We want a travelling welding robot for small structural steel shops: a six-axis arc welding arm on a floor rail. Their beams are nearly all one-offs and trained welders are hard to find, so the robot has to find each joint by itself and keep the wire within 0.5 mm of it. We're a specialist maker and sell through dealers, about 100 stations a year. The dealer's two fitters set it up in the customer's hall, where they can lift 600 kg at a time and the floor may be 15 mm out over the rail's length. They also do the repairs, so any motor must come out without taking the arm apart.

The arm carries 6 kg and reaches 2 m. Beams up to 6 m long lie along one side of the rail and come in by overhead crane. Seams are 0.5 to 1.5 m above the floor and up to 1.5 m from the rail's middle line. Rail and carriage get a strip of floor 7.5 m by 1.4 m. Travel should be at least 0.4 m/s, so that the robot isn't forever driving between seams. Expect two shifts a day, with spatter, grinding dust and fume everywhere.

The control cabinet (220 V three-phase servo drives) and the 500 A welder already exist and stand at the right-hand end of the rail. All leads have to plug in there. The station has to pass ISO 10218. I'd like to build it for under 40,000 euros without cabinet and welder. Dealers need their margin, so don't spend money on special tooling that 100 a year can't pay back.

**Design reasoning**

## Six metres of beam from a 2 m arm

The shoulder stands 170 mm ahead of the swivel axis. The upper arm is 780 and the forearm 1,045, with a 200 offset at the elbow: 170 + 780 + √(1,045² + 200²) = 2,014 mm to the wrist axis.

With the tool flange pointing down, the wire tip lies 718 below the wrist axis and 67 to one side. Seams at 0.5 to 1.5 m therefore put the wrist at 1.22 to 2.22 m. A 660 pedestal brings the shoulder to 1.80 m, near the middle of that band. At the lowest seam the tip reaches √(1,844² − 581²) + 170 − 67 = 1,853 mm from the swivel axis. At 1.5 m out that leaves 1,088 along the beam on each side. With ±2,350 of controlled travel, the station covers 6.9 m.

| Choice | Taken | Rejected, and why |
|---|---|---|
| Arm height | pedestal | Arm on the deck: at 1.5 m high, coverage falls to 5.8 m |
| Travel drive | rack and pinion | 40 mm ball screw, 5.5 m long: whirls near 180 rpm, but 0.4 m/s at 40 mm lead needs 600. Belt: springs, and spatter burns it |
| Guides | on the walls' outer sides | On top: the blocks leave no room for a fixed roof, and bellows burn |
| Bed | three welded sections | Two: about 630 kg each, over the 600 kg lift. Cast: large patterns for 300 castings a year |

## A bed that fitters can lift and level

Each 2,205 section has two 25 mm walls, 381 high, joined by three 120 mm box members. An end section weighs about 325 (walls) + 60 (members) + 41 (feet, gussets, ledge) = 426 kg. Splice plates with dowels line the sections up. Guide and rack seats are milled after welding and stress relief.

Ten feet have jack bolts and hold-down studs. They adjust 10 mm up or down and 5 to each side, and the anchors are drilled through the feet with the bed in place.

Four size 45 blocks carry about 850 kg: 850 × 9.81 / 4 = 2.1 kN each on average, and 8.3 kN if one took it all, against a 77.6 kN rating. Load doesn't ask for this size. I take it for stiffness, because any tilt at the guides grows on its way up to the arm. Cast links reach round a fixed sheet roof from the blocks to the deck.

The pedestal is sized the same way. A 340 × 10 square tube under 1,225 N·m tilts 1.6 × 10⁻⁵ rad, or 0.03 mm at 2 m. A 200 mm tube would give five times that.

## Seven drives against their loads

Every motor has a brake and a multi-turn encoder.

| Axis | Motor and gearing | Rated output | Needed |
|---|---|---|---|
| Travel | 2 kW, 15:1, 60 mm pinion | 6.37 × 15 × 0.9 / 0.03 = 2,870 N | (850 + about 370 kg for the motor's rotor) × 2 m/s² = 2,440 N, plus friction; peak thrust is 8,000 N |
| J1 | 2 kW, 2.75 × 36.75 | 510 N·m | inertia only; about 3.6 rad/s² at full stretch, estimated |
| J2 | 3 kW, 161:1 | 1,225 N·m | about three quarters, estimated |
| J3 | 1.5 kW, 105:1 | 410 N·m | about three quarters, estimated |
| J4 | 400 W, 1.6 × 50 | (2.03 − 1.0 drag) × 50 ≈ 50 N·m | 22 N·m |
| J5 | 200 W, 1.07 × 80 | 34 N·m, reducer's limit | 6 × 9.81 × 0.373 = 22 N·m, with the load's centre 0.35 m ahead of the J5 axis and 0.13 m aside |
| J6 | 200 W, 80:1 | 7.8 N·m, reducer's limit | about 6 N·m |

J1 to J3 use cycloidal reducers, whose own bearings carry the arm. The wrist uses hollow strain wave units. Its two motors sit in the forearm and drive by belts, so the wrist stays slim. At J6 the torch (1.1 kg at 0.16 m) and sensor (1.25 kg at 0.25 m) make 4.8 N·m, and their brackets add the rest. This is the thinnest margin.

Hydraulic buffers of 740 J end the travel. A runaway at 1.05 m/s brings an estimated 671 J, but only if the overtravel switch has cut the thrust. With 8,000 N still on over the 50 mm stroke it would be 671 + 400 = 1,071 J, too much. The switch trips 30 mm ahead, which leaves 29 ms. Before release the carriage must be weighed and the stop circuit shown to cut the thrust in that time, or larger buffers fitted.

## Iron near the shoulder, aluminium beyond the elbow

The lower arm's estimated 40 kg acts at about 0.39 m and costs J2 some 150 N·m, so I spend that weight on stiffness. Mass in the forearm acts at about four times that distance, so the housings from the elbow on are aluminium.

| Pieces | Material | Process |
|---|---|---|
| Walls, feet, deck, pedestal | S355 | laser or saw, weld, mill seats |
| Links, base, turret, lower arm | ductile iron | sand cast, mill |
| Elbow, forearm, wrist, belt covers | A356 | sand cast, mill |
| Racks | C45 | saw, cut teeth, harden, grind |
| Pinions, centre gear | 16MnCr5 | turn, hob, harden |
| Shafts, tool flange | C45 | turn |
| Pans, roofs, trough | DC01 | laser; roofs and trough bent |
| Elbow cover, pinion guard | PA12 | print |
| Insulating flange, sensor saddles | phenolic | turn or mill |

Sand casting needs draft, cores and milling stock, but its patterns are affordable at 100 a year. Die casting tools are not.

## Finding the joint, and keeping current out of the wrist

A laser line and a camera on the torch measure the joint. Spigots and pins locate each piece from the J6 output to the torch clamp, so a changed torch comes back to its place. A phenolic flange insulates the torch from the wrist: no screw or pin passes right through it. A collision sensor carries the torch.

I buy motors, reducers, guides, bearings, belts, mitre gears, chain, connectors, lubrication pump, feeder, torch and optics.

## One bundle from the rail's end to the wrist

Power, signals, welding current and gas plug into a box at the right-hand end. They run through an energy chain to the carriage. Only the welder's return cable, clamped to the beam, and the wire's overhead conduit go their own way. The chain's R125 bend is 7.8 times the thickest cable, at 16 mm. Two 70 mm² welding cables carry 500 / 140 = 3.6 A/mm², and the 120 mm² lead up the arm carries 4.2.

The harness rises through the hollow J1 reducer and the lower arm. The wrist leads pass through J4. The feeder sits on the elbow to keep the torch cable short. The price is that the controller must stop J3 at +135°, short of the harness, although the bare joint turns to +170°.

## Assembly and repair

1. Set, splice and level the bed, then fit pans, racks, guides, roofs and links.
2. Lower deck and pedestal as one, then fit the travel drive and set the pinion's play in its slots.
3. Join base and turret on the J1 reducer and bolt them on. Add lower arm, elbow and motors.
4. Bolt on the tested forearm and wrist, thread the harness, and add the welding gear.
5. Zero the joints by their gauge holes.

J1 to J3 motors unbolt from outside, and the others come out once hood or covers are off. J2 to J6 hold arm and torch by their motor brakes, so these must be propped first. For the J4 motor or belt, the four wrist plugs are parted first, and drawn through the liner one by one.

## Check against the brief

| Target | Verdict |
|---|---|
| 6 kg payload | To be tested: J2 and J3 loads are estimates; at J6 the load's centre must lie within 130 mm of the axis |
| 2 m reach | Met: 2,014 mm |
| 6 m beams, 1.5 m out, 0.5–1.5 m high | Met with the flange pointing down: 6.9 m; seams welded from behind to be tested |
| Beams come in by overhead crane | Not met yet: nothing keeps the wire's conduit clear of hook and beam. A path from the drum to the feeder has to be worked out that follows 4.7 m of travel and leaves the crane its way |
| Floor 7.5 × 1.4 m | Met: 6.62 × 1.22 m, with the carriage's leads |
| Travel 0.4 m/s | Met: 0.5 m/s |
| Lifts to 600 kg | Met: heaviest is deck with pedestal, about 500 kg |
| Floor 15 mm out | Met: 20 mm of adjustment |
| Finds the joint, wire within 0.5 mm | To be tested |
| Motors out without taking the arm apart | Met, with arm or torch propped for J2 to J6 |
| Two shifts, spatter and dust | To be tested; roofs, seals and automatic lubrication serve it |
| 220 V drives, 500 A welder, plugs at the right | Met on ratings: J2, the largest motor, draws 14 A on 70 A contacts, and the welding connector takes 500 A; cable heating to be tested |
| ISO 10218 | Not met yet: nothing keeps people out of the way of arm and carriage. Before release, a fence with gates interlocked with the cabinet's stop circuit must go round rail and beams, beyond the torch's reach on every side, which costs money and floor outside the strip. Its distance has to be worked out from how far arm and carriage run on after a stop, and its height and gates to suit each hall. The rest is to be tested; brakes, hard stops and overtravel switches are there, the stop circuit is in the cabinet |
| 40,000 euros | Not costed: purchases, castings, machining and assembly have to be priced before release; the welded bed, repeated pieces and sand castings serve it |

Known weak spots: forearm, turret and base may hide shrinkage voids, so first castings get sectioned. Stop parts are renewed after a full-speed crash. The torch cable's drag on J6 is still unknown; it has to be measured, and 7.8 − 6 leaves it only about 1.8 N·m. The wire's overhead conduit has to be kept out of the crane's way. The model still lacks both the fence and anything that keeps this conduit clear of the crane.

design.py (build123d, millimetres) builds the pieces and their assembly, and ends with product, the parts list, where each made piece names the folder of its shop programs. Its other words: bodies: what moves as one, the first standing still; joins: how the copies of a body hold; joints: a tree, each at 0 in the pose drawn; stops: copies that meet at the end of a range; couples: gears, screws, belts and cables; cables: drawn only; order: each copy with the way it comes from, and how far; show: about six seconds of the product at work; stands: false if it is held, hung or bolted down; mounted: what a wall, door or bench holds; yearly: how many are made in a year; spec: the ratings, loads, sizes and flows of such a product; drives: what moves each axis; tools: tool points with their payload. Part 1 of 5:

FILE: design.py
"""Floor-rail welding station: a 6 kg, 2 m six-axis arm on a pedestal, driven along a 6.6 m bed by rack and pinion."""
import math
from bisect import bisect
from collections import namedtuple
from contextlib import contextmanager
from functools import cache
from itertools import accumulate

from build123d import *


X, Y, Z = Vector(1, 0, 0), Vector(0, 1, 0), Vector(0, 0, 1)
ON, UNDER = (Align.CENTER, Align.CENTER, Align.MIN), (Align.CENTER, Align.CENTER, Align.MAX)
PITCH = {3: 0.5, 4: 0.7, 5: 0.8, 6: 1, 8: 1.25, 10: 1.5, 12: 1.75, 16: 2, 20: 2.5}  # ISO 261 coarse
CLEAR = {3: 3.4, 4: 4.5, 5: 5.5, 6: 6.6, 8: 9, 10: 11, 12: 13.5, 16: 17.5}  # ISO 273 medium
PLAY, WIDE_PLAY = 0.04, 0.15  # a pilot is this much under its bore, to 100 across and beyond
TIGHT, SLIDING, BONDED = 0.01, 0.02, 0.03  # bearing seats: k5 to m5 on shafts; bores are G7 where the ring floats, F7 for retaining compound
DOWEL_IN = 17.5  # ISO 2338 12 x 35, half in each piece
DOWEL_SEAT = 11.97  # reamed undersize where the dowel is pressed in
PIN, PIN_IN, PIN_SEAT = 4, 5, 3.98  # locating pins ISO 2338 4 x 10, likewise
DIAMOND_D, DIAMOND_LAND = 3.97, 1  # the relieved head of a pin that only clocks takes up 0.06 either way in the holes' distance
DIAMOND_L, DIAMOND_SHANK, DIAMOND_SEAT = 5.8, 3, 2.98  # its shoulder seats on one piece, and the floor of the other's hole keeps it there
DOWEL_HEAD, DOWEL_LAND = 11.9, 3  # the second dowel under pedestal and base is relieved too, and takes up 0.2 either way
KEY_L = 10  # parallel keys DIN 6885 A
LEAD = 0.5  # lead-in chamfer
EDGE, SHEET_EDGE = 0.5, 0.3  # broken off the cut edges that a hand meets
FACING = 1  # milled off the seats after welding
FINE = 1  # pitch of the sensors' threads
FLOAT = 0.3  # axial room of a floating bearing
CORD, GLAND_DEPTH, GLAND_W = 2, 1.55, 2.7  # O-rings: 22% squeeze, 75% fill
GROMMETS = {"Lead grommet": (16, 12, 4), "Oil line grommet": (26, 18, 25), "Tube grommet": (52, 48, 10)}  # hole, bore, length
Bolts = namedtuple("Bolts", "pcd count m start", defaults=[0])


def ring(bolts, centre=(0, 0, 0), axis=Z):
    """The places of a bolt circle about an axis."""
    u, v = (X, Y) if axis.Z else (Z, X) if axis.Y else (Y, Z)
    turns = [math.radians(bolts.start + 360 * k / bolts.count) for k in range(bolts.count)]
    return [Vector(centre) + (u * math.cos(a) + v * math.sin(a)) * (bolts.pcd / 2) for a in turns]


def grid(xs, ys, zs):
    """Every place that these coordinates give; each is a number or a list."""
    xs, ys, zs = ([v] if isinstance(v, (int, float)) else v for v in (xs, ys, zs))
    return [Vector(x, y, z) for x in xs for y in ys for z in zs]


def pair(half, middle=0):
    return [middle - half, middle + half]


def row(count, pitch, middle=0):
    return [middle + (k - (count - 1) / 2) * pitch for k in range(count)]


# ---- Axes and pose. Links have x along them, y up and z to the arm's right.
TRAVEL = 2400
SHOULDER = Vector(170, 540, 0)  # J2 from the middle of the base's underside
ARM_L, ELBOW_RISE, FORE_L, FLANGE_L = 780, 200, 1045, 146
J1, J2, J3, J5, J6 = -9, 76.5, -1.5, -75, -35
J1_RANGE, J2_RANGE, J3_RANGE, OVERRUN = (-175, 175), (-60, 175), (-85, 170), 0.5  # the hard stops lie this far beyond

# ---- Bed
SECTION_L, SECTIONS = 2205, 3  # bolted sections
SECTION_X = row(SECTIONS, SECTION_L)
BED_HALF, BED_Z, WALL_T, WALL_H = 400, 66, 25, 381
WALL_IN, WALL_TOP = BED_HALF - WALL_T, BED_Z + WALL_H
MEMBER, MEMBER_T, MEMBER_R = 120, 8, 16
MEMBER_X = row(3, (SECTION_L - MEMBER) / 2)
PAN_T, PAN_W, PAN_SCREW_Y = 3, 730, pair(355)
PAN_TOP = BED_Z + MEMBER + PAN_T
FOOT_X = [*row(4, 1600, -405), 3150]
FOOT_L, FOOT_W, FOOT_T = 200, 200, 20
GUSSET_L, GUSSET_H, GUSSET_T, GUSSET_X = 180, 100, 12, 80
JACK_Y = 150  # the levelling bolt, from the wall
HOLD_X = 45  # the hold-down stud stands beside it along the rail, so that its pull does not twist the wall
HOLD_D, HOLD_L, HOLD_WASHER = 26, 120, (17, 45, 6)  # a foot adjusts by 10 up and down and by 5 to each side
FLOOR_PLATE, FLOOR_PLATE_T = 130, 20
ANCHORS, ANCHOR_ACCESS = grid(pair(48), 95, 0), 44  # drill and socket reach the anchors through the foot, with the bed in place
SPLICE_L, SPLICE_H, SPLICE_T, SPLICE_Z = 260, 120, 12, 280
SPLICE_BOLT_X, SPLICE_BOLT_Z, SPLICE_PIN_X = 100, 35, 50
GUIDE_Z, GUIDE_SEAT = 365, 2
GUIDE_W, GUIDE_H, GUIDE_PITCH, GUIDE_SINK = 45, 38, 105, 17  # size 45 profile guide
GUIDE_HOLES = {"middle": 31, "end": 16}  # joints staggered against the bed's
BLOCK_L, BLOCK_W, BLOCK_H, BLOCK_BOLT_X, BLOCK_BOLT_Y = 139, 120, 60, 40, 50
COVER_T, COVER_IN, COVER_OUT, COVER_LIP = 2, 339, 450, 20
COVER_L, COVER_SCREW_X = SECTION_L / 2, pair(400)
COVER_PATH = [(COVER_IN + 1, 1 - COVER_LIP), (COVER_IN + 1, 1), (COVER_OUT - 1, 1), (COVER_OUT - 1, 1 - COVER_LIP)]
MODULE, RACK_TEETH, RACKS, RACK_BAR, RACK_GAP = 3, 78, 7, 30, 0.4  # in the gaps a gauge rack sets the pitch across each joint
RACK = RACK_BAR - 0.4  # back and underside are ground after hardening
RACK_LINE = RACK - MODULE
RACK_L = RACK_TEETH * MODULE * math.pi
RACK_SCREWS, RACK_SCREW_PITCH, RACK_SCREW_Y, RACK_SINK = 6, 122.5, 11, 9  # their friction holds 25 kN, three times the peak thrust
LEDGE, RACK_SHOULDER, RACK_Z = 25, 5, 390
RACK_Y = RACK_SHOULDER - WALL_IN
CHAIN_Y, CHAIN_W, CHAIN_H, CHAIN_R, CHAIN_RUN, CHAIN_PITCH = -170, 145, 54, 125, 1325, 56  # it bends the thickest cable at 7.8 diameters
SUPPORT_D, SUPPORT_OUT, SUPPORT_GAP = 60, 50, 3  # the roller under the upper run, which then spans 1.75 m at most
LANE_Y, LANE_TURN_X, FLOOR_CLAMP_X, FLOOR_CLAMP_SCREWS = 245, -520, 350, grid(0, pair(78), 0)  # the fixed cables' way on the pans
CHAIN_END_L, CHAIN_END_T, CHAIN_SCREWS, CHAIN_LAG, CHAIN_SIDE = 60, 4, grid(0, pair(30), 0), -125, 10
TROUGH_L, TROUGH_T, TROUGH_PITCH, RIVET_NUT = 1468, 2, 735, 9
TROUGH_PATH = [(-79, 60), (-79, 1), (79, 1), (79, 60)]
CHAIN_Z = PAN_TOP + TROUGH_T
CHAIN_TOP = CHAIN_Z + CHAIN_H + 2 * CHAIN_R
STOP_W, STOP_T, STOP_Y, STOP_SHIFT, STOP_PITCH = 250, 12, 130, 90, 60
STOP_PATH = [(-44, 6), (60, 6), (60, 104)]
STOP_FACE, STOP_BOLTS = STOP_PATH[1][0] + STOP_T / 2, grid(row(4, STOP_PITCH), 0, STOP_T)
# 850 kg and the rotor bring 553 J at 0.5 m/s with the peak thrust still on, and 671 J at the motor's top speed of 1.05 m/s once the switch has cut it:
# 15 kN over the buffer's 50 mm of stroke, and 205 MPa in the stop's foot.
BUFFER_D, BUFFER_H, BUFFER_X, BUFFER_Z, BUFFER_FLANGE, BUFFER_BOLT = 45, 99, -50, 70, 12, 23
CAM, CAM_X, SWITCH_GAP = (10, 170, 40), -110, 4  # it trips the switch 30 mm before the buffer, and through its stroke
HOME_CAM_L, HOME_DROP = 270, 14  # it trips the home switch 80 mm inside the soft limit
DUCT_L, DUCT_T, DUCT_X, DUCT_Y = 1000, 2, -2760, 300
DUCT_PATH = [(-45, 0), (-45, 24), (45, 24), (45, 0)]
END_BOX, END_BOX_X = (500, 130, 280), 2990
LUG, LUG_T = 15, 4  # screw lugs of the bought boxes
BED_EARTH, DECK_EARTH, PANEL_EARTH, EARTH_WIRE = Vector(MEMBER_X[2], -90), Vector(110, 350), Vector(0, 66, 109), Vector(19, 0, 2.8)

# ---- Carriage
DECK_X, DECK_W, DECK_T, DECK_TOP = (-700, 880), 1160, 25, 600
DECK_Z = DECK_TOP - DECK_T
RIB_L, RIB_H, RIB_T, RIB_X = 880, 60, 25, 480
LINK_X, LINK_W, LINK_T, LINK_OUT = 615, 130, 22, 95
LINK_Y, LINK_H = BED_HALF - GUIDE_SEAT + BLOCK_H, DECK_Z + FACING - GUIDE_Z
LINK_BOLT_X, LINK_BOLT_Y, LINK_SINK = 40, [42, 76], 13
LINK_LIP, LINK_PIN = 4, Vector(0, sum(LINK_BOLT_Y) / 2, LINK_H)  # the shoulder that rests on the block's datum edge, and the deck's dowel
STRIKER, STRIKER_T = 80, 8  # box section, 110 MPa under the buffer's force
STRIKER_DROP = DECK_Z - PAN_TOP - BUFFER_Z
STRIKER_X = TRAVEL - SECTION_L + STOP_FACE + BUFFER_H + STRIKER / 2
SWITCH_AT, SWITCH_OUT, SWITCH_IN = Vector(-STRIKER / 2, 0, -STRIKER_DROP), BUFFER_X - CAM_X - (STRIKER + CAM[0]) / 2 - SWITCH_GAP, 39
HOME_AT = Vector(STRIKER / 2, 0, -STRIKER_DROP - HOME_DROP)
STOPS = [Pos(0, STOP_Y, PAN_TOP) * Rot(0, 0, turn) * Pos(-STOP_SHIFT, -SECTION_L) for turn in (-90, 90)]
STRIKERS = [Pos(0, STOP_Y, DECK_Z) * Rot(0, 0, turn) * Pos(BUFFER_X - STOP_SHIFT, STRIKER_X) for turn in (-90, 90)]
TOW_W, TOW_T = 100, 6
TOW_PATH = [(-140, -3), (-75, -3), (-75, CHAIN_TOP - DECK_Z + 3), (30, CHAIN_TOP - DECK_Z + 3)]
TOW_BOLTS, TOW_SINK = grid(pair(30), -115, 0), 11
PEDESTAL, PEDESTAL_T, PEDESTAL_R, PEDESTAL_H, PEDESTAL_PLATE = 340, 10, 30, 660, 25 - FACING
PEDESTAL_Z = DECK_TOP - FACING
DECK_TOOLING, PEDESTAL_TOOLING = grid(pair(400), pair(520), 0), grid(pair(100), pair(100), 0)
PEDESTAL_FOOT, PEDESTAL_TOP_X, PEDESTAL_TOP_W = 364, (-185, 305), 370
PEDESTAL_BOLTS, PEDESTAL_PINS, PEDESTAL_VENT = Bolts(280, 8, 16, 22.5), Bolts(280, 2, 12), 120
PINION_TEETH, PINION_W, PINION_L, PINION_HUB, PINION_BORE = 20, 29, 50, 44, 25
DRIVE = Vector(RACK_L, RACK_Y + RACK_LINE + MODULE * PINION_TEETH / 2, DECK_TOP - FACING)
RACK_X = row(RACKS, RACK_L, DRIVE.X)
DRIVE_PLATE, DRIVE_PLATE_T, DRIVE_BOLT, DRIVE_PORT = 220, 16, 88, 135
DRIVE_SEAT = 236, 256  # milled with the pedestal's seat, so that the pinion stands square to the rack
GEARBOX, GEARBOX_L, GEARBOX_NECK, GEARBOX_NECK_L, GEARBOX_RATIO = 130, 150, 90, 150, 15
GEARBOX_BOLTS, GEARBOX_FLANGE = Bolts(165, 4, 8), 15
HOOD_X, HOOD_W, HOOD_T, HOOD_H, HOOD_R, HOOD_Y = 735, 270, 3, 440, 190, (-535, 60)
HOOD_PATH = [(HOOD_Y[0] - 40, 1.5), (HOOD_Y[0], 1.5), (HOOD_Y[0], HOOD_H - 1.5), (HOOD_Y[1], HOOD_H - 1.5)]
HOOD_SCREWS, HOOD_RIB = grid(pair(90), HOOD_Y[0] - 24, 0), 45
POST, POST_Y = 50, 10
PUMP, PUMP_AT = (110, 110, 330), Vector(620, 190, DECK_TOP)
OIL_OUTLETS, OIL_PORT = grid(row(5, 10), -PUMP[1] / 2 - 14, 60), Vector(PUMP_AT.X, 80)
PINION_Z = RACK_Z + 1 - DRIVE.Z - DRIVE_PLATE_T
OIL_NOZZLE = Vector(0, MODULE * (PINION_TEETH + 4) / 2, PINION_Z + 22)  # it points along the rail, so its line runs in the guard's own lane
GUARD_T, GUARD_COLLAR, GUARD_EDGE, GUARD_LUG = 7, 30, -23, 10
GUARD_SCREW = Vector(-GEARBOX_NECK / 2 - 2 * GUARD_T, GUARD_LUG, GUARD_COLLAR / 2 - GEARBOX_NECK_L)
DECK_BOX, DECK_BOX_AT, DECK_PORT = (200, 200, 110), Vector(310, 385, DECK_TOP), (60, 176)
TRUNK_X, TRUNK_DROP, SWITCH_LANES, HANGER_SCREWS = -270, 55, (69, -68, -75), grid(0, pair(92), 0)  # the cables' way under the deck
HANGERS = [Pos(TRUNK_X, 200) * Rot(0, 0, -90), *(Pos(x, DECK_BOX_AT.Y) * Rot(0, 0, 180) for x in (-100, 170))]

Servo = namedtuple("Servo", "frame pilot bolts flange shaft out key stator brake encoder watts torque grams")
SERVO_2K = Servo(130, 110, Bolts(145, 4, 8, 45), 12, 22, 55, 6, 135, 45, 40, 2000, 6.37, 8200)
SERVO_3K = SERVO_2K._replace(stator=155, watts=3000, torque=9.55, grams=10400)
SERVO_1K5 = Servo(100, 95, Bolts(115, 4, 6, 45), 10, 24, 45, 8, 130, 40, 30, 1500, 4.9, 6000)
SERVO_200 = Servo(60, 50, Bolts(70, 4, 4, 45), 7, 14, 30, 5, 55, 30, 20, 200, 0.64, 1300)
SERVO_400 = SERVO_200._replace(stator=80, watts=400, torque=1.27, grams=1750)
Cycloid = namedtuple("Cycloid", "od body bolts near far length carrier out bore ratio torque grams")
RV1 = Cycloid(250, 200, Bolts(230, 12, 10), 22, 47, 76, 170, Bolts(138, 12, 10), 72, 36.75, 980, 17500)
RV2 = Cycloid(222, 188, Bolts(206, 12, 8), 20, 42, 76, 160, Bolts(122, 12, 10), 30, 161, 1225, 13900)
RV3 = Cycloid(159, 134, Bolts(147, 12, 6), 17, 35, 62, 112, Bolts(86, 8, 8), 22, 105, 412, 6300)
Wave = namedtuple("Wave", "size od flange bolts body depth face end bore shaft disc out hub drive ratio torque grams")
SW4 = Wave(32, 147, 11, Bolts(132, 12, 5), 115, 32.5, 25, 39.5, 36, 44, 97, Bolts(72, 12, 5), 54, Bolts(45, 6, 4), 50, 76, 4360)
SW5 = Wave(20, 95, 8, Bolts(84, 12, 3), 74, 25.5, 19, 31.5, 21, 26, 62, Bolts(46, 8, 4), 34, Bolts(27.5, 6, 3), 80, 34, 1334)
SW6 = Wave(14, 74, 7, Bolts(64, 8, 3), 54, 26, 19, 32.5, 14, 18, 45, Bolts(34, 8, 3), 27, Bolts(20.5, 6, 3), 80, 7.8, 699)
BELT_PITCH, BELT_W, BELT_LAND, BELT_BACK = 5, 9, 0.57, 1.1  # HTD 5M
PULLEY_W, PULLEY_HUB_L, PULLEY_KEY_Z = 12, 8, -8
Pulley = namedtuple("Pulley", "teeth bore hub key")
MOTOR_PULLEY, J4_PULLEY, J5_PULLEY, J6_PULLEY = Pulley(30, 14, 30, 5), Pulley(48, 34, 50, 3), Pulley(32, 21, 0, 0), Pulley(30, 10, 26, 3)
J4_BELT, J5_BELT, J6_BELT = (70, J4_PULLEY, 76.15), (120, J5_PULLEY, 222.5), (160, J6_PULLEY, 325)  # teeth, driven pulley, centres
BEARING_6807, BEARING_6806, BEARING_6801, BEARING_6301 = (35, 47, 7), (30, 42, 7), (12, 21, 5), (12, 37, 12)  # all with contact seals
MITRE_MODULE, MITRE_TEETH, MITRE_BACK, MITRE_BORE, MITRE_HUB = 1.5, 20, 27, 12, 24
MITRE_KEY, MITRE_KEY_Z, MITRE_WASHER = 4, MITRE_BACK - 6, (12.1, 18, 1.2)

# ---- Base
IRON_STOCK, ALLOY_STOCK = 4, 3  # machining stock on castings
BLEND = 12
BASE_D, BASE_H, BASE_WALL, BASE_DECK, BASE_FOOT, BASE_FOOT_T = 372, 205, 9, 22, 380, 22
BASE_BOLTS, BASE_PINS = grid(pair(152), pair(152), 0), grid(pair(118), -167, 0)
BOX_BACK, BOX_W, BOX_H, BOX_FRAME = 440, 210, 185, 26
PANEL_T, PANEL_SCREWS = 6, grid(0, pair(89), row(3, 76, 92))
Connector = namedtuple("Connector", "length cutout hood gland at")
CONNECTORS = Connector(140, 112, 64, 38, Vector(0, 10, 138)), Connector(93, 65, 52, 26, Vector(0, 33, 80))  # heavy-duty connectors: size 24B for power, 10B for signals
SOCKET_W, SOCKET_H, SOCKET_IN = 43, 28, 12
WELD_SOCKET, WELD_PLUG_L, GAS_COUPLING = Vector(0, -55, 84), 60, Vector(0, -70, 138)
BUNDLE_Z, BUNDLE_R, BUNDLE_D = 100, 18, GROMMETS["Tube grommet"][1]  # the harness: its height in the base, its ring of leads, the bore of its clamps
TRAY_W, TRAY_T, TRAY_Z, TRAY_SCREWS = 130, 3, 32, grid(pair(45), 0, 19)
TRAY_PATH = [(1.5, 28), (1.5, 1.5), (115, 1.5)]
BOARD, BOARD_HOLES, BOARD_OUT, STANDOFF_H = (110, 70, 1.6), grid(pair(50), pair(30), 0), 72, 8
BOARD_PLUG, CELL_AT, CELL_PEGS = Vector(-38, 0, BOARD[2] + 7), Vector(24, -25), [(-6, 2.75), (6, 49.25)]  # AA cell holder
PILOT = 4  # depth of the recesses that centre the cycloidal carriers
TOOLING_D = 8  # holes that hold a piece on the mill's plate
BASE_TOOLING = ring(Bolts(300, 8, 8, 22.5), Z * (BASE_H + IRON_STOCK)), grid(pair(167), pair(122), -IRON_STOCK)
BASE_PLUGS = [p - Z * IRON_STOCK for p in BASE_TOOLING[0]]  # the upper ones are tapped and plugged afterwards
TUBE_D, TUBE_BORE, TUBE_L, TUBE_FLANGE, TUBE_FLANGE_T, TUBE_BOLTS = 60, 52, 166, 96, 5, Bolts(82, 4, 5, 45)
TUBE_RING_Z, FACE_RING = BASE_DECK, 66  # the O-rings that shut the gear case below: in the carrier's bore, and under its face
J1_PIN = Vector(165, 0, BASE_H)  # the J1 stop: a pin in the base, and a rib inside the turret's skirt
J1_RIB = 2 * J1_PIN.X * math.sin(math.radians(J1_RANGE[1] + OVERRUN)) - 12

# ---- Turret
TURRET_D, TURRET_Y, TURRET_TOP = 380, BASE_H + 4, 342
J1_SEAT = BASE_H - PILOT + RV1.far
J1_MODULE, J1_TEETH, J1_GEAR_Y, J1_GEAR_W, J1_GEAR_BOLTS = 2, (28, 77), 286, 16, Bolts(88, 6, 5)
J1_PINION_W, J1_PINION_L, J1_PINION_HUB = 19, 40, 40
J1_MOTOR_TURN = 135
J1_MOTOR = Vector(J1_MODULE * sum(J1_TEETH) / 2, TURRET_TOP, 0).rotate(Axis.Y, J1_MOTOR_TURN)
SEAL, CEILING = (TUBE_D, 80, 8), 328
VENTS = [Vector(-65, 350, 52), Vector(25, 350, 80), Vector(30, 350, -78)]  # plugged air holes of the gear case
HUB_Z, J2_MOTOR_Z, J3_MOTOR_Z, SHOULDER_R = 70, -110, -60, 122
UPRIGHT = Plane((0, 0, 0), x_dir=Y, z_dir=Z)  # lofts that rise: their y is the link's -x
NECK = [(268, -183, -96, -62, 48, 3, 0), (315, -236, -60, -118, 62, 3.5, 0), (375, -274, -50, -126, 44, 4, 0), (455, -282, -58, -100, 24, 4, 0), (560, -268, -72, -74, 20, 3.5, 0)]
NECK_ROOM = [(290, -196, -130, -66, 38, 3, 0), (320, -226, -100, -104, 48, 3.5, 0), (375, -262, -61, -115, 33, 4, 0), (440, -270, -68, -92, 14, 4, 0)]
NECK_WINDOW, NECK_WINDOW_AT = (62, 84), Vector(205, 372, -26)
CLAMP_EYE, CLAMP_FOOT = SHOULDER.X - SHOULDER_R, 6
TURRET_CLAMP = Pos(SHOULDER - X * SHOULDER_R)
J2_PORTS = [Pos(SHOULDER) * Rot(0, 0, turn) * Pos(SHOULDER_R, 0, -30) for turn in (0, 120)]  # grease in and out
GREASE_PORTS, GREASE_BOSS = [Vector(-112, 302, 186), Vector(72, 302, 182)], 62

# ---- Lower arm
ARM_MID, ARM_FLOOR, ARM_FACE = 125, 88, 168
ARM_ROWS = [(x, -half, half, z0, z1, 4, ARM_MID) for x, half, z0, z1 in [(-118, 118, 82, 166), (20, 118, 82, 166), (150, 90, 82, 168), (260, 78, 84, 170), (480, 70, 94, 170), (660, 68, 94, 166), (765, 84, 94, 164), (864, 84, 94, 164)]]
ARM_ROOM = [(x, -half, half, z0, z1, 4, ARM_MID) for x, half, z0, z1 in [(40, 70, 104, 146), (100, 84, 100, 150), (160, 80, 89, 161), (260, 71, 91, 163), (480, 63, 101, 163), (650, 60, 101, 159), (710, 50, 108, 146), (760, 44, 110, 142)]]
Hub = namedtuple("Hub", "x reducer boss belly window cap screws")
HUBS = [Hub(0, RV2, 196, 212, 148, 174, Bolts(161, 4, 4, 45)), Hub(ARM_L, RV3, 140, 146, 108, 134, Bolts(121, 4, 4, 45))]
CAP_T, PORT, PORT_X, PORT_Z, PORT_WAY = 2, (110, 56, 24), (260, 520), (90, 100), Z.rotate(Axis.Y, 35)  # harness ports in the inner face
CORE_AT, CORE_HOLE, CORE_COVER, CORE_SCREWS = Vector(440, 0, ARM_FACE), (56, 24, 11), (100, 42, 10), grid(pair(40), 0, 0)  # a covered opening, through which the long core is held
DOG_D, DOG_L, DOGS, SECTOR_T = 26, 18, ((135, -35), (100, 147.5)), 5  # the padded stop pins of J2 and J3: radius and angle from each hub
DOG_M, DOG_IN, DOG_BOSSES = 16, 20, (35, 32)  # their thread, its length, and the bosses that they stand on
DOG_AT = [Vector(hub.x, 0, HUB_Z - PILOT) + X.rotate(Axis.Z, turn) * r for hub, (r, turn) in zip(HUBS, DOGS)]
SECTOR_SCREWS = row(5, 30, 210), row(4, 30, 15)  # the reducers' screws that also hold the stop plates

# ---- Elbow
ELBOW_R, ELBOW_BACK, ELBOW_FRONT = 88, -20, 262
HEAD = [(x, ELBOW_RISE - half, ELBOW_RISE + half, z0, z1, n, 0) for x, half, z0, z1, n in [(-28, 86, -132, 70, 3), (60, 88, -132, 76, 3), (110, 88, -128, 82, 2.7), (200, 88, -96, 88, 2.1), (270, 88, -88, 88, 2)]]
HEAD_ROOM = [(x, ELBOW_RISE - half, ELBOW_RISE + half, z0, z1, n, 0) for x, half, z0, z1, n in [(-70, 70, -116, 54, 3), (-8, 70, -116, 54, 3), (22, 80, -125, 65, 3), (110, 81, -121, 75, 2.7), (150, 81, -107, 78, 2.4), (195, 81, -87, 81, 2.1), (236, 54, -54, 54, 2), (315, 54, -54, 54, 2)]]
WEB = [(10, -70, 50, -46, 26, 3, 0), (80, -118, 22, -56, 32, 3.5, 0), (130, -180, 10, -62, 40, 3.5, 0), (175, -225, 0, -60, 44, 3, 0)]
WEB_ROOM = [(52, -86, -30, -42, 20, 3, 0), (84, -109, 8, -48, 24, 3.5, 0), (120, -154, 2, -53, 30, 3.5, 0), (165, -185, -12, -48, 32, 3, 0)]
ELBOW_CLAMP = Rot(0, 0, 15) * Pos(-ELBOW_R, 0) * Rot(0, 1.5, 0) * Pos(0, 0, 22)  # on the barrel's draft
J3_PORTS = [Rot(0, 0, turn) * Pos(ELBOW_R, 0, -8) for turn in (240, 330)]  # grease in and out
EARS, EAR_D = grid([35, 165], 290, 70), 30
BACK_PLATE_T, BACK_COVER_H, BACK_COVER_T = 10, 34, 3
BACK_SCREWS = [*grid(0, pair(74.5), 30), *grid(0, pair(60), -100)]
BACK_PINS = grid(0, pair(78), 0)  # they put the drive tube's bearing on the reducer's axis
BACK_COVER_SCREWS, BACK_PORT, BACK_PORT_D = [*grid(0, pair(72), -40), Vector(0, 0, 57), Vector(0, 0, -119)], Vector(0, -57, -73), GROMMETS["Lead grommet"][0]
J4_TUBE_BORE, LINER_D, LINER_BORE, LINER_L = 27, 25, 22, 384  # a 16 mm plug passes the liner beside the other three leads
RETAINER_T, RETAINER_BOLTS, J4_GAP = 2, Bolts(58, 4, 3, 45), 6
WRIST_PLUGS, WRIST_PLUG_D, WRIST_PLUG_L = grid(-106, 95, row(4, 20, -10)), 15, 60  # one for each lead of J5 and J6
BRACKET_X, BRACKET_W, BRACKET_T, FEEDER_Y = 85, 230, 6, 392
BRACKET_PATH = [(270, 73), (FEEDER_Y - 3, 73), (FEEDER_Y - 3, -85)]
FEEDER, FEEDER_AT, FEEDER_BOLTS = (440, 265, 180), Vector(30, FEEDER_Y, -24), grid(pair(80, BRACKET_X), FEEDER_Y, [-62, 30])

# ---- Forearm and wrist
COLLAR_D, COLLAR_X, COLLAR_T, COLLAR_PILOT, COLLAR_BOLTS = 176, 303, 12, 118, Bolts(161, 8, 6, 22.5)
FORE_ROWS = [(x, -half, half, -wide, wide, n, 0) for x, half, wide, n in [(310, 73, 73, 2), (400, 66, 64, 2), (500, 59, 55, 2.2), (620, 72, 57, 3.2), (740, 82, 58, 4), (900, 76, 58, 4), (1030, 67, 58, 4), (1112, 67, 58, 4)]]
FORE_ROOM = [(x, -half, half, -wide, wide, n, 0) for x, half, wide, n in [(255, 56, 56, 2), (320, 56, 56, 2), (360, 63, 62, 2), (410, 59, 57, 2), (500, 53, 49, 2.2), (620, 66, 51, 3.2), (740, 75, 51, 4), (880, 70, 51, 4), (908, 62, 46, 4)]]
SIDE_Z, SIDE_X, SIDE_R = 62, 695, (64, 60)  # the flat sides under the belt covers
DRESS_AT, DRESS_D = Vector(735, 90), 22  # a boss with a screw, for a clip that guides the torch cable
FORK_X, FORK_HALF = 920, 40
BELT_COVER_H, BELT_COVER_T, BELT_COVER_R, BELT_COVER_SEAT = 40, 4, 24, 4
BELT_COVER_SCREWS = [Vector(SIDE_X - 56, 0, 0), *grid(770, pair(55), 0), *grid(965, pair(53), 0)]
WINDOW, WINDOW_SHIFT = (88, 70), -8  # motor windows
MOTOR_PLATE, MOTOR_PLATE_SCREWS = (64, 96, 5), grid(pair(20), pair(41), 0)
WRIST_R, WRIST_HALF, WRIST_BORE, WRIST_FLOOR, WAVE_PILOT = 46, 38, 56, 28, 2
NOSE_D, NOSE_L = 76, 115
ROLL_BEARING_X, ROLL_WALL_X = MITRE_BACK + MITRE_WASHER[2], 44
WRIST_PORTS = [Rot(0, 0, turn) * Pos(WRIST_R, 0) for turn in pair(30, 180)]  # grease in and out
J6_MARK = 67.5  # angle of the zero marks of J6, between two screws
BELT_Z = 87.5
TRUNNION_D, TRUNNION_T, TRUNNION_END, TRUNNION_BOLTS, SUPPORT_Z = 72, 5, 72, Bolts(64.5, 6, 3), 51
BEARING_CAP_D, BEARING_CAP_T, BEARING_CAP_BOLTS = 95, 5, Bolts(85, 4, 4, 45)
FLANGE_D, FLANGE_SPIGOT, FLANGE_BORE, FLANGE_BOLTS = 76, 55, 45, Bolts(65, 6, 4, 30)  # tool flange: 55 and 45 pilots, 6 x M4

# ---- Torch and seam sensor: z runs from the tool flange toward the work
INSULATOR_D, INSULATOR_T, INSULATOR_SEAT, INSULATOR_BOLTS = 80, 18, 9, Bolts(65, 6, 5)
OUTPUT_PIN, FLANGE_PIN, INSULATOR_PIN, HOLDER_PINS, SADDLE_PINS = Bolts(SW6.out.pcd, 1, PIN, 22.5), Bolts(65, 1, PIN, 15), Bolts(65, 1, PIN, 195), Bolts(32, 2, PIN, 90), grid(0, 0, pair(10))
HOLDER_X, HOLDER_T, HOLDER_BOLTS = 120, 10, Bolts(32, 4, 4, 45)
CRASH_D, CRASH_L = 48, 75
CLAMP_X, CLAMP_W, CLAMP_T, CLAMP_SCREW_X, SLIT = (96, 194), 45, 18, 185, 4
TORCH_X, TORCH_D, TORCH_Z, TORCH_BEND_Z, TORCH_BEND, TORCH_TIP = 160, 30, (30, 300), 325, 22, 195
SADDLE, SADDLE_Z, SADDLE_GAP, SADDLE_SCREW = (23, 56, 60), 165, 1, (21, 20)
CASE, CASE_WALL, CASE_END, LID_T = (132, 62, 120), 4, 12, 2
CASE_X = TORCH_X + SADDLE_GAP + SADDLE[0] + CASE[0] / 2
LID_SCREWS, LASER_X, CAMERA_X, GLASS_SCREW_X = grid(pair(60), 0, pair(54)), 32, -28, 50


# ================================================================ Features
# Each adds to or cuts the part being built. Machined ones are listed in CUTS, from which the programs take their sizes.
Cut = namedtuple("Cut", "kind spots up d depth more")
CUTS = []


def sites(spots, up):
    return Locations(*[Plane(Vector(p), z_dir=up).location for p in spots])


def moved(spots, by):
    return [Vector(p) + Vector(by) for p in spots]


def point(frame, p):
    return (frame * Pos(Vector(p))).position


def way(frame, v):
    return point(frame, v) - frame.position


def listed(kind, spots, up, d, depth, **more):
    CUTS.append(Cut(kind, [Vector(p) for p in spots], up, d, depth, more))


def hole(spots, up, d, depth):
    with sites(spots, up):
        Cylinder(d / 2, depth, align=UNDER, mode=Mode.SUBTRACT)


def boss(spots, up, d, height):
    with sites(spots, up):
        Cylinder(d / 2, height, align=ON)


def drill(spots, up, d, depth, kind="drill"):
    """A plain hole; kind: drill, ream, or pierce (by laser, in the flat)."""
    listed(kind, spots, up, d, depth)
    hole(spots, up, d, depth)


def dowel_hole(spots, up, d=12, depth=DOWEL_IN + 1):
    """Blind and reamed; it ends in the drill's point."""
    listed("ream", spots, up, d, depth, through=False)
    for p in spots:
        turned([(0, 0), (d / 2, 0), (d / 2, depth), (0, depth + 0.3 * d)], p, -up, Mode.SUBTRACT)


def pin_hole(spots, up, d=PIN):
    dowel_hole(spots, up, d, PIN_IN + 1)


def pin_pair_seats(spots, up):
    """For a round pin and a diamond pin."""
    for p, d in zip(spots, (PIN_SEAT, DIAMOND_SEAT)):
        pin_hole([p], up, d)


def zero_mark(p, up):
    """One on each side of a joint: a two-pin gauge enters both with J2 at 90 and the others at 0."""
    pin_hole([Vector(p) + up * LEAD], up)


def tap(spots, up, m, depth, through=False, **fine):
    """A thread at its major diameter; a blind one is drilled three pitches deeper."""
    listed("tap", spots, up, m, depth, through=through, **fine)
    hole(spots, up, m, depth)
    if not through:
        hole(spots, up, m - PITCH[m], depth + 3 * PITCH[m])


def counterbore(spots, up, d, height):
    """A flat seat for a screw's head at each spot, cleared for this height above it."""
    listed("counterbore", moved(spots, up * height), up, d, height)
    hole(moved(spots, up * height), up, d, height)


def seat(centre, up, d, depth, core=0, lead=LEAD, rough=False, bored=False):
    """A bore that centres something, with its lead-in; core: the hole that is there before; rough: it is finished in line with another; bored: by the boring head."""
    listed("seat", [centre], up, d, depth, core=core, lead=lead, rough=rough, bored=bored)
    hole([centre], up, d, depth)
    if lead:
        with sites([centre], up):
            Cone(d / 2, d / 2 + lead, lead, align=UNDER, mode=Mode.SUBTRACT)


def skim(centre, up, d, stock, core=0):
    """A round machined face."""
    listed("skim", [Vector(centre) + up * stock], up, d, stock, core=core)
    hole([Vector(centre) + up * stock], up, d, stock)


def flat(centre, up, along, length, width, stock, corner=10):
    """An oblong machined face or pocket floor."""
    listed("flat", [Vector(centre) + up * stock], up, 2 * corner, stock, along=along, length=length, width=width)
    with BuildSketch(Plane(Vector(centre), x_dir=along, z_dir=up)) as outline:
        RectangleRounded(length, width, corner)
    extrude(outline.sketch, stock, mode=Mode.SUBTRACT)


def flank(top, up, out, width, depth, stock):
    """An upright face, cut with the side of a mill from the middle of its upper edge down."""
    listed("flank", [top], up, width, depth, out=out)
    slab(depth, width, 0, 0, stock, (-depth / 2, 0), plane=Plane(Vector(top), x_dir=up, z_dir=out), mode=Mode.SUBTRACT)


def rebate(corner, up, out, length, width, depth, beside):
    """A seat with its shoulder, from end to end; corner: the middle of the edge between them; beside: how high the work stands behind the shoulder."""
    listed("rebate", [Vector(corner) + up * depth], up, width, depth, out=out, length=length, beside=beside)
    slab(width, length, 0, 0, depth, (width / 2, 0), plane=Plane(Vector(corner), x_dir=out, z_dir=up), mode=Mode.SUBTRACT)


def broken_rim(p, up, size=EDGE):
    """A chamfer round the plane face at p."""
    level = [f for f in faces().filter_by(GeomType.PLANE) if f.normal_at().dot(up) > 0.999 and abs((f.center() - Vector(p)).dot(up)) < 0.01]
    rim = ShapeList(level).sort_by_distance(p)[0].outer_wire()
    listed("rim", [p], up, 0, size, rim=rim)
    chamfer(rim.edges(), size)


def broken_mouths(spots, up, d):
    """A chamfer on holes of this size."""
    listed("mouths", spots, up, d, EDGE)
    with sites(spots, up):
        Cone(d / 2, d / 2 + EDGE, EDGE, align=UNDER, mode=Mode.SUBTRACT)


def turned(profile, centre=(0, 0, 0), axis=Z, mode=Mode.ADD):
    """A revolve of (radius, height) corners; a third number rounds that corner."""
    frame = Plane(Vector(centre), z_dir=axis)
    with BuildSketch(Plane(frame.origin, x_dir=frame.x_dir, z_dir=-frame.y_dir)) as half:
        Polygon(*[p[:2] for p in profile], align=None)
        for r, h, radius in (p for p in profile if len(p) == 3):
            fillet(half.vertices().sort_by_distance((r, h, 0))[0], radius)
    revolve(half.sketch, Axis(frame.origin, axis), mode=mode)


def stepped(outside, inside=(), edge=LEAD):
    """The section of a turned piece from its (diameter, from, to) steps, with every outer corner chamfered."""
    low, high = outside[0][1], outside[-1][2]
    corners = [(d / 2, z) for d, *ends in outside for z in ends] + [(d / 2, z) for d, *ends in inside or [(0, low, high)] for z in ends][::-1]
    profile = []
    for a, b, c in zip(corners[-1:] + corners, corners, corners[1:] + corners[:1]):
        come, go = Vector(b) - Vector(a), Vector(c) - Vector(b)
        size = min(edge, 0.3 * come.length, 0.3 * go.length)
        ends = [Vector(b) - come.normalized() * size, Vector(b) + go.normalized() * size] if b[0] and size > 0.05 and come.cross(go).Z > 0 else [Vector(b)]
        profile += [(p.X, p.Y) for p in ends]
    return profile


def slab(length, width, corner, z0, z1, centre=(0, 0), taper=0, plane=Plane.XY, mode=Mode.ADD):
    with BuildSketch(plane.offset(z0)) as outline:
        with Locations(centre):
            RectangleRounded(length, width, corner) if corner else Rectangle(length, width)
    extrude(outline.sketch, z1 - z0, taper=taper, mode=mode)


def folded(path, thickness, width, radii=None):
    """A strip along x with square bends; path: its middle line's corners (y, z); radii: inside the bends, one thickness if left out."""
    radii = radii or [thickness] * (len(path) - 2)
    listed("fold", [], X, thickness, width, path=path, radii=radii)
    ways = [(Vector(b) - Vector(a)).normalized() for a, b in zip(path, path[1:])]
    with BuildSketch(Plane.YZ) as strip:
        with BuildLine():
            for side in pair(thickness / 2):
                here = Vector(path[0]) + Z.cross(ways[0]) * side
                for corner, come, go, radius in zip(path[1:], ways, ways[1:], radii):
                    middle, turn = radius + thickness / 2, come.cross(go).Z
                    start = Line(here, Vector(corner) - come * middle + Z.cross(come) * side) @ 1
                    here = Vector(corner) + go * middle + Z.cross(go) * side
                    RadiusArc(start, here, side - turn * middle)
                Line(here, Vector(path[-1]) + Z.cross(ways[-1]) * side)
            for end, way in ((path[0], ways[0]), (path[-1], ways[-1])):
                Line(*[Vector(end) + Z.cross(way) * side for side in pair(thickness / 2)])
        make_face()
    extrude(strip.sketch, width / 2, both=True)


def deburred():
    """Both sides of a folded strip's blank, before it is bent."""
    listed("deburr", [], X, 0, SHEET_EDGE)
    sides = [e for f in faces().filter_by(Axis.X) for e in f.edges()]
    across = ShapeList(sides).filter_by(GeomType.LINE).group_by(SortBy.LENGTH)[0]
    cut = [f for f in faces() if any(e in across for e in f.edges())]
    chamfer([e for f in cut for e in f.edges() if e not in across], SHEET_EDGE)


def crop(corners, up, thickness):
    """A corner that the laser takes off a bent piece."""
    listed("crop", corners, up, 0, thickness)
    extrude(Face(Wire.make_polygon(corners)), thickness, dir=-up, mode=Mode.SUBTRACT)


def lathe(outside, inside=()):
    listed("lathe", [], Z, 0, 0, outside=outside, inside=inside)
    turned(stepped(outside, inside))


def ring_groove(d, z):
    """For an O-ring on a turned diameter."""
    listed("groove", [Z * z], Z, d - 2 * GLAND_DEPTH, GLAND_W)
    turned([(d / 2 - depth, h) for depth, h in zip((0, GLAND_DEPTH, GLAND_DEPTH, 0), sorted(2 * pair(GLAND_W / 2, z)))], mode=Mode.SUBTRACT)


def back_face(centre, up, inner, outer, stock):
    """The far side of a flange, cut from its rim for the screws' heads."""
    listed("back", [centre], up, inner, stock, outer=outer)
    turned([(inner / 2, 0), (outer, 0), (outer, stock), (inner / 2, stock)], centre, -up, Mode.SUBTRACT)


def draft_end(x, out):
    """It roofs a loft's square end by 1.5 degrees from the parting; x is where the lowest point lies."""
    reach = 140
    ridge = x + out.X * reach * math.tan(math.radians(1.5))
    corners = [(x, -reach), (ridge, 0), (x, reach), (x + out.X * 30, reach), (x + out.X * 30, -reach)]
    extrude(Face(Wire.make_polygon([(u, 0, v) for u, v in corners])), 400, dir=Y, mode=Mode.SUBTRACT)


def lugs(size):
    return grid(pair(size[0] / 2 + LUG / 2), 0, 0)


def gear_outline(module, teeth, backlash):
    """Involute teeth, 20 degrees, the first on +x."""
    pitch = module * teeth / 2
    base, root, tip = pitch * math.cos(math.radians(20)), pitch - 1.25 * module, pitch + 1.1 * module
    roll = lambda r: math.tan(a := math.acos(min(base / r, 1))) - a
    flank = lambda r, k, side: Vector(r, 0).rotate(Axis.Z, 360 * k / teeth + side * math.degrees((math.pi * module / 2 - backlash) / (2 * pitch) + roll(pitch) - roll(r)))
    low = max(base, root)
    edges = []
    for k in range(teeth):
        edges += [Edge.make_three_point_arc(*[flank(r, k, side) for r in (low, (low + tip) / 2, tip)]) for side in (-1, 1)]
        edges += [Edge.make_line(flank(root, k, side), flank(base, k, side)) for side in (-1, 1) if root < base]
        edges += [Edge.make_line(flank(tip, k, -1), flank(tip, k, 1)), Edge.make_line(flank(root, k, 1), flank(root, k + 1, -1))]
    return Face(Wire(edges))


def cut_teeth(module, teeth, z0, z1):
    backlash = 0.06 * module
    listed("teeth", [], Z, module, z1 - z0, teeth=teeth, start=z0, backlash=backlash)
    with BuildSketch(Plane.XY.offset(z0)) as gaps:
        Circle(module * (teeth + 4) / 2)
        add(gear_outline(module, teeth, backlash), mode=Mode.SUBTRACT)
    extrude(gaps.sketch, z1 - z0, mode=Mode.SUBTRACT)


def key_top(shaft, key):
    """How far a DIN 6885 key stands from the axis."""
    return shaft / 2 + 0.4 * key


def keyway(shaft, key, z0, z1):
    listed("keyway", [], Z, key, z1 - z0, start=z0, to=key_top(shaft, key) + 0.3)
    slab(key_top(shaft, key) + 0.3, key, 0, z0, z1, ((key_top(shaft, key) + 0.3) / 2, 0), mode=Mode.SUBTRACT)


def key_floor(bore, key, z):
    return Vector(key_top(bore - 0.02, key) - key, 0, z)


def key_seat(bore, key, z):
    flat(key_floor(bore, key, z), X, Z, KEY_L + 0.1, key + 0.01, 0.6 * key, key / 2)


def shaft_key(shaft, key, z0, z1):
    """DIN 6885 A, h9 in the hub's JS9 keyway: both flanks bear, since the drive reverses."""
    with BuildSketch(Plane.YZ) as outline:
        with Locations((0, (z0 + z1) / 2)):
            SlotOverall(z1 - z0, key, rotation=90)
    extrude(outline.sketch, key_top(shaft, key))


def section(x, y0, y1, z0, z1, n, mid, slope):
    """The outline across x: y0 to y1 wide at the parting mid, z0 to z1 high; n: 2 an ellipse, 6 nearly square; slope: the draft."""
    y, half, edges = (y0 + y1) / 2, (y1 - y0) / 2, []
    for high in (z1 - mid, z0 - mid):
        lean = min(slope * abs(high), 0.6 * half)
        turns = [k * math.pi / 400 for k in range(401)]
        rise = [abs(math.sin(t)) ** (2 / n) if 0 < k < 400 else 0 for k, t in enumerate(turns)]
        fine = [Vector(x, y + (half - lean * r) * math.copysign(abs(math.cos(t)) ** (2 / n), math.cos(t)), mid + high * r) for t, r in zip(turns, rise)]
        run = [0, *accumulate((b - a).length for a, b in zip(fine, fine[1:]))]
        spots = [(bisect(run, s := run[-1] * k / 12) - 1, s) for k in range(1, 12)]
        points = [fine[0], *(fine[i] + (fine[i + 1] - fine[i]) * ((s - run[i]) / (run[i + 1] - run[i])) for i, s in spots), fine[-1]]
        ways = [Vector(0, -lean, way * high).normalized() * (run[-1] / 12) for way in (1, -1)]
        edges.append(Edge.make_spline(points, ways, parameters=list(range(13)), scale=False))
    return Wire(edges)


def barrel_end(last, depth):
    """Rows that close a loft as a barrel about z."""
    x, y0, y1, z0, z1, n, mid = last
    y, rows = (y0 + y1) / 2, []
    for f in (0.12, 0.2, 0.3, 0.4, 0.5, 0.6, 0.7, 0.8, 0.87, 0.93, 0.97, 0.99, 1):
        high = 1 - (1 - f) ** 4 * 1.3
        rows.append((x + depth * (1 - math.sqrt(1 - f * f)), y + (y0 - y) * f, y + (y1 - y) * f, mid + (z0 - mid) * high, mid + (z1 - mid) * high, n, mid))
    return rows


def even(rows):
    """Rows at even steps, on curves that pass through the given ones without overshoot."""
    steps = [math.hypot(b[0] - a[0], max(abs(v - u) for u, v in zip(a[1:5], b[1:5]))) for a, b in zip(rows, rows[1:])]
    rates = [[(v - u) / h for u, v in zip(a, b)] for a, b, h in zip(rows, rows[1:], steps)]
    slopes = [rates[0], *([2 * p * q / (p + q) if p * q > 0 else 0 for p, q in zip(a, b)] for a, b in zip(rates, rates[1:])), rates[-1]]
    out, count = [], min(max(round(sum(steps) / 15), 20), 40)
    for i in range(count):
        s, k = i * sum(steps) / (count - 1), 0
        while k < len(steps) - 1 and s > steps[k]:
            s, k = s - steps[k], k + 1
        t, h = s / steps[k], steps[k]
        out.append([(1 + 2 * t) * (1 - t) ** 2 * a + t * (1 - t) ** 2 * h * p + t * t * (3 - 2 * t) * b + t * t * (t - 1) * h * q for a, b, p, q in zip(rows[k], rows[k + 1], slopes[k], slopes[k + 1])])
    return out


def lofted(rows, start=0, end=0, at=Plane.XY, draft=2):
    """A smooth solid along x through rows (x, y0, y1, z0, z1, n, mid); start and end: the radius of a barrel that closes it."""
    rows = even([*(barrel_end(rows[0], start) if start else rows[:1]), *rows[1:-1], *(barrel_end(rows[-1], -end)[::-1] if end else rows[-1:])])
    near = [(rows[max(k - 1, 0)], rows[min(k + 1, len(rows) - 1)]) for k in range(len(rows))]
    steep = [min(math.hypot(1, max(abs(b[1] - a[1]), abs(b[2] - a[2])) / (b[0] - a[0])), 4) for a, b in near]
    return Solid.make_loft([at * section(*r, math.tan(math.radians(draft)) * s) for r, s in zip(rows, steep)])


# ================================================================ Bed
def make_side_wall():
    """y is up, and the outer face lies on z = 0."""
    with BuildPart() as wall:
        slab(SECTION_L, WALL_H, 0, -WALL_T, 0, (0, WALL_H / 2))
        for z, up in ((0, Z), (-WALL_T, -Z)):
            broken_rim((0, WALL_H / 2, z), up)
        drill(grid(MEMBER_X, MEMBER / 2, 0), Z, TOOLING_D, WALL_T)  # they also vent the cross members
        flat((0, GUIDE_Z - BED_Z + 0.5, -GUIDE_SEAT), Z, X, SECTION_L + 20, GUIDE_W + 1, GUIDE_SEAT, 4)  # its lower edge is the guide's shoulder
        for x in pair(SECTION_L / 2 - SPLICE_L / 4):  # the splice plates' seats bring the guide seats of two sections flush
            flat((x, SPLICE_Z - BED_Z, FACING - WALL_T), -Z, X, SPLICE_L / 2 + 12, SPLICE_H + 8, FACING, 4)
        tap(grid(row(SECTION_L // GUIDE_PITCH, GUIDE_PITCH), GUIDE_Z - BED_Z, -GUIDE_SEAT), Z, 12, WALL_T - GUIDE_SEAT, True)
        tap(grid(pair(SECTION_L / 2 - SPLICE_BOLT_X), pair(SPLICE_BOLT_Z, SPLICE_Z - BED_Z), 0), Z, 12, WALL_T, True)
        drill(grid(pair(SECTION_L / 2 - SPLICE_PIN_X), SPLICE_Z - BED_Z, 0), Z, 12, WALL_T, "ream")
        tap(grid([x + u for x in row(2, COVER_L) for u in COVER_SCREW_X], WALL_H, -WALL_T / 2), Y, 6, 14)
    return wall.part


def make_cross_member():
    with BuildPart() as member:
        slab(MEMBER, MEMBER, MEMBER_R, -WALL_IN, WALL_IN, (0, -MEMBER / 2), plane=Plane.XZ)
        slab(MEMBER - 2 * MEMBER_T, MEMBER - 2 * MEMBER_T, MEMBER_R - MEMBER_T, -WALL_IN, WALL_IN, (0, -MEMBER / 2), plane=Plane.XZ, mode=Mode.SUBTRACT)
        tap([*grid(0, [*PAN_SCREW_Y, CHAIN_Y, BED_EARTH.Y], 0), *moved(CHAIN_SCREWS, Y * CHAIN_Y)], Z, 6, MEMBER_T, True)
        tap(grid(0, row(7, STOP_PITCH, STOP_Y), 0), Z, 10, MEMBER_T, True)
    return member.part


def make_foot():
    """y runs out from the wall."""
    with BuildPart() as foot:
        slab(FOOT_W, FOOT_L, 0, 0, FOOT_T, (0, FOOT_L / 2))
        fillet(foot.edges().filter_by(Axis.Z).group_by(Axis.Y)[-1], 15)
        tap([(0, JACK_Y, FOOT_T)], Z, 20, FOOT_T, True)
        drill([(HOLD_X, JACK_Y, FOOT_T)], Z, HOLD_D, FOOT_T, "pierce")
        drill(moved(ANCHORS, Z * FOOT_T), Z, ANCHOR_ACCESS, FOOT_T, "pierce")
    return foot.part


def make_foot_gusset():
    with BuildPart() as gusset:
        with BuildSketch(Plane.YZ):
            Polygon((12, 0), (GUSSET_L, 0), (GUSSET_L, 20), (40, GUSSET_H), (0, GUSSET_H), (0, 12), align=None)
        extrude(amount=GUSSET_T / 2, both=True)
    return gusset.part


def make_floor_plate():
    with BuildPart() as plate:
        slab(FLOOR_PLATE + 20, FLOOR_PLATE, 20, 0, FLOOR_PLATE_T, (0, JACK_Y - 20))
        drill(moved(ANCHORS, Z * FLOOR_PLATE_T), Z, 22, FLOOR_PLATE_T, "pierce")  # for M20 chemical anchors
        tap([(HOLD_X, JACK_Y, FLOOR_PLATE_T)], Z, 16, FLOOR_PLATE_T, True)
    return plate.part


def make_splice_plate():
    with BuildPart() as plate:
        slab(SPLICE_L, SPLICE_H, 10, 0, SPLICE_T)
        drill(grid(pair(SPLICE_BOLT_X), pair(SPLICE_BOLT_Z), SPLICE_T), Z, CLEAR[12], SPLICE_T, "pierce")
        drill(grid(pair(SPLICE_PIN_X), 0, SPLICE_T), Z, DOWEL_SEAT, SPLICE_T, "ream")
    return plate.part

def make_rack_ledge():
    """The racks' seat and shoulder are milled on the weldment with the guide seats, parallel to them within 0.05."""
    with BuildPart() as ledge:
        slab(SECTION_L, LEDGE, 0, RACK_SHOULDER - LEDGE, RACK_SHOULDER, (0, LEDGE / 2))
        rebate(Y * RACK_SHOULDER, Z, Y, SECTION_L, LEDGE - RACK_SHOULDER, RACK_SHOULDER, WALL_TOP - RACK_Z)
        tap(grid(row(round(SECTION_L / RACK_SCREW_PITCH), RACK_SCREW_PITCH), RACK_SHOULDER + RACK_SCREW_Y, 0), Z, 8, LEDGE - RACK_SHOULDER, True)
    return ledge.part


def make_rack():
    """Module 3; the teeth point along +y."""
    pitch, slope = MODULE * math.pi, math.tan(math.radians(20))
    with BuildPart() as rack:
        slab(RACK_L - RACK_GAP, RACK, 0, 0, RACK, (0, RACK / 2))
        with BuildSketch():
            with Locations(*[(x, RACK_LINE) for x in row(RACK_TEETH + 1, pitch)]):
                Polygon(*[(side * (pitch / 4 + h * slope), h) for side, h in ((-1, -1.25 * MODULE), (1, -1.25 * MODULE), (1, MODULE), (-1, MODULE))], align=None)
        extrude(amount=RACK, mode=Mode.SUBTRACT)
        seats = grid(row(RACK_SCREWS, RACK_SCREW_PITCH), RACK_SCREW_Y, RACK - RACK_SINK)
        counterbore(seats, Z, 15, RACK_SINK)
        drill(moved(seats, Z * RACK_SINK), Z, 9.5, RACK)
    return rack.part


def make_floor_pan():
    with BuildPart() as pan:
        slab(SECTION_L - 2, PAN_W, 5, -PAN_T, 0)
        for z, up in ((0, Z), (-PAN_T, -Z)):
            broken_rim(Z * z, up, SHEET_EDGE)
        free_lug, end_lug = moved(lugs(END_BOX), (END_BOX_X - SECTION_L, CHAIN_Y, 0))
        drill([*grid(MEMBER_X, PAN_SCREW_Y, 0), *moved(CHAIN_SCREWS, Y * CHAIN_Y), end_lug, BED_EARTH], Z, CLEAR[6], PAN_T, "pierce")
        drill(grid(0, row(7, STOP_PITCH, STOP_Y), 0), Z, CLEAR[10], PAN_T, "pierce")
        drill([free_lug, *(p for x in pair(TROUGH_PITCH) for p in moved(CHAIN_SCREWS, (x, CHAIN_Y, 0)))], Z, RIVET_NUT, PAN_T, "pierce")
        drill([p for x in pair(FLOOR_CLAMP_X) for p in moved(FLOOR_CLAMP_SCREWS, (x, LANE_Y, 0))], Z, RIVET_NUT, PAN_T, "pierce")
    return pan.part


def make_cable_duct():
    """Empty: a spare way for the site's leads."""
    with BuildPart() as duct:
        folded(DUCT_PATH, DUCT_T, DUCT_L)
        deburred()
    return duct.part


def make_chain_trough():
    with BuildPart() as trough:
        folded(TROUGH_PATH, TROUGH_T, TROUGH_L)
        deburred()
        drill([p for x in pair(TROUGH_PITCH / 2) for p in moved(CHAIN_SCREWS, (x, 0, TROUGH_T))], Z, CLEAR[6], TROUGH_T, "pierce")
    return trough.part


def make_guide_cover():
    """It roofs the guide outside the wall and the rack inside."""
    with BuildPart() as cover:
        folded(COVER_PATH, COVER_T, COVER_L - 1)
        deburred()
        drill(grid(COVER_SCREW_X, BED_HALF - WALL_T / 2, COVER_T), Z, CLEAR[6], COVER_T, "pierce")
    return cover.part


def make_end_stop():
    face, top = STOP_FACE, STOP_PATH[2][1]
    with BuildPart() as stop:
        folded(STOP_PATH, STOP_T, STOP_W, [21])
        crop([(-15, face, top), (STOP_W / 2, face, top), (STOP_W / 2, face, 50)], Y, STOP_T)
        drill([(BUFFER_X, face, BUFFER_Z)], Y, BUFFER_D + 1, STOP_T, "pierce")
        tap(grid(pair(BUFFER_BOLT, BUFFER_X), face, pair(BUFFER_BOLT, BUFFER_Z)), Y, 6, STOP_T, True)
        drill(STOP_BOLTS, Z, CLEAR[10], STOP_T)
    return stop.part


def cam_bar(length):
    with BuildPart() as cam:
        Box(CAM[0], length, CAM[2], align=(Align.CENTER, Align.MIN, Align.CENTER))
    return cam.part


def make_switch_cam():
    return cam_bar(CAM[1])


def make_home_cam():
    return cam_bar(HOME_CAM_L)


# ================================================================ Carriage
def make_carriage_plate():
    with BuildPart() as deck:
        slab(DECK_X[1] - DECK_X[0], DECK_W, 12, -DECK_T, 0, (sum(DECK_X) / 2, 0))
        for z, up in ((0, Z), (-DECK_T, -Z)):
            broken_rim(Z * z, up)
        drill([(DRIVE.X, DRIVE.Y, 0)], Z, DRIVE_PORT, DECK_T, "pierce")
        slab(*DECK_PORT, 15, -DECK_T, 0, (DECK_BOX_AT.X, DECK_BOX_AT.Y), mode=Mode.SUBTRACT)
        drill([OIL_PORT], Z, GROMMETS["Oil line grommet"][0], DECK_T, "pierce")
        flat(-Z * FACING, Z, X, PEDESTAL_FOOT + 4, PEDESTAL_FOOT + 4, FACING, 4)
        flat(DRIVE - Z * DECK_TOP, Z, X, *DRIVE_SEAT, FACING, 4)
        for pad in grid(pair(LINK_X), pair(LINK_Y + LINK_OUT / 2), FACING - DECK_T):
            flat(pad, -Z, X, LINK_W + 8, LINK_OUT + 8, FACING, 4)
        for spots, m in ((grid([x for at in pair(LINK_X) for x in pair(LINK_BOLT_X, at)], [y for out in LINK_BOLT_Y for y in pair(LINK_Y + out)], -LINK_SINK), 12),
                         ([Vector(CHAIN_LAG + p.Y, CHAIN_Y + p.X, -TOW_SINK) for p in TOW_BOLTS], 6)):
            counterbore(spots, Z, 1.5 * m + 2, -spots[0].Z)
            broken_mouths(moved(spots, -Z * spots[0].Z), Z, 1.5 * m + 2)
            drill(moved(spots, -Z * spots[0].Z), Z, CLEAR[m], DECK_T)
        drill(ring(PEDESTAL_BOLTS), Z, CLEAR[16], DECK_T)
        dowel_hole(ring(PEDESTAL_PINS, -Z * FACING), Z, DOWEL_SEAT)
        dowel_hole(grid(pair(LINK_X), -LINK_Y - LINK_PIN.Y, FACING - DECK_T), -Z)
        drill([(HOOD_X, POST_Y, 0)], Z, CLEAR[8], DECK_T)
        drill(DECK_TOOLING, Z, TOOLING_D, DECK_T)
        tap([point(hanger, p - Z * DECK_T) for hanger in HANGERS for p in HANGER_SCREWS], -Z, 6, 12)
        tap(grid(pair(DRIVE_BOLT, DRIVE.X), pair(DRIVE_BOLT, DRIVE.Y), 0), Z, 12, DECK_T, True)
        tap([*moved(HOOD_SCREWS, X * HOOD_X), *moved(lugs(PUMP), PUMP_AT - Z * DECK_TOP), *moved(lugs(DECK_BOX), DECK_BOX_AT - Z * DECK_TOP), DECK_EARTH], Z, 6, 14)
    return deck.part


def make_carriage_rib():
    with BuildPart() as rib:
        with BuildSketch(Plane.YZ):
            Polygon((-RIB_L / 2, 0), (-RIB_L / 2, -25), (100 - RIB_L / 2, -RIB_H), (RIB_L / 2 - 100, -RIB_H), (RIB_L / 2, -25), (RIB_L / 2, 0), align=None)
        extrude(amount=RIB_T / 2, both=True)
    return rib.part


@cache
def link_skin():
    """As cast, parted on x = 0; the origin is the middle of the runner block's face."""
    low, under, face = -BLOCK_W / 2 - 8, LINK_H - LINK_T, -LINK_LIP - IRON_STOCK
    with BuildPart() as link:
        with BuildSketch(Plane.YZ) as leg:
            Polygon((face, low), (LINK_T + 3, low), (LINK_T + 3, under), (LINK_OUT, under), (LINK_OUT, LINK_H + IRON_STOCK), (face, LINK_H + IRON_STOCK), align=None)
            fillet(leg.vertices(), 7)
        extrude(amount=LINK_W / 2, taper=1.5)
        with BuildSketch(Plane.YZ):
            Polygon((10, -50), (34, -50), (LINK_OUT - 5, under + 8), (10, under + 8), align=None)
        extrude(amount=9, taper=3)
        mirror(about=Plane.YZ)
    return link.part


def make_carriage_link():
    with BuildPart() as link:
        add(link_skin())
        flat((0, -LINK_LIP, LINK_H / 2 - 30), -Y, Z, LINK_H + 110, LINK_W + 24, IRON_STOCK)
        flat(-Z * 12, -Y, Z, BLOCK_W + 24, LINK_W + 24, LINK_LIP)
        flat((0, LINK_OUT / 2, LINK_H), Z, X, LINK_W + 24, LINK_OUT + 24, IRON_STOCK)
        seats = grid(pair(BLOCK_BOLT_X), LINK_T, pair(BLOCK_BOLT_Y))
        counterbore(seats, Y, 24, 3)
        drill(seats, Y, CLEAR[12], LINK_T)
        tap(grid(pair(LINK_BOLT_X), LINK_BOLT_Y, LINK_H), Z, 12, LINK_T, True)
        dowel_hole([LINK_PIN], Z, DOWEL_SEAT)
    return link.part
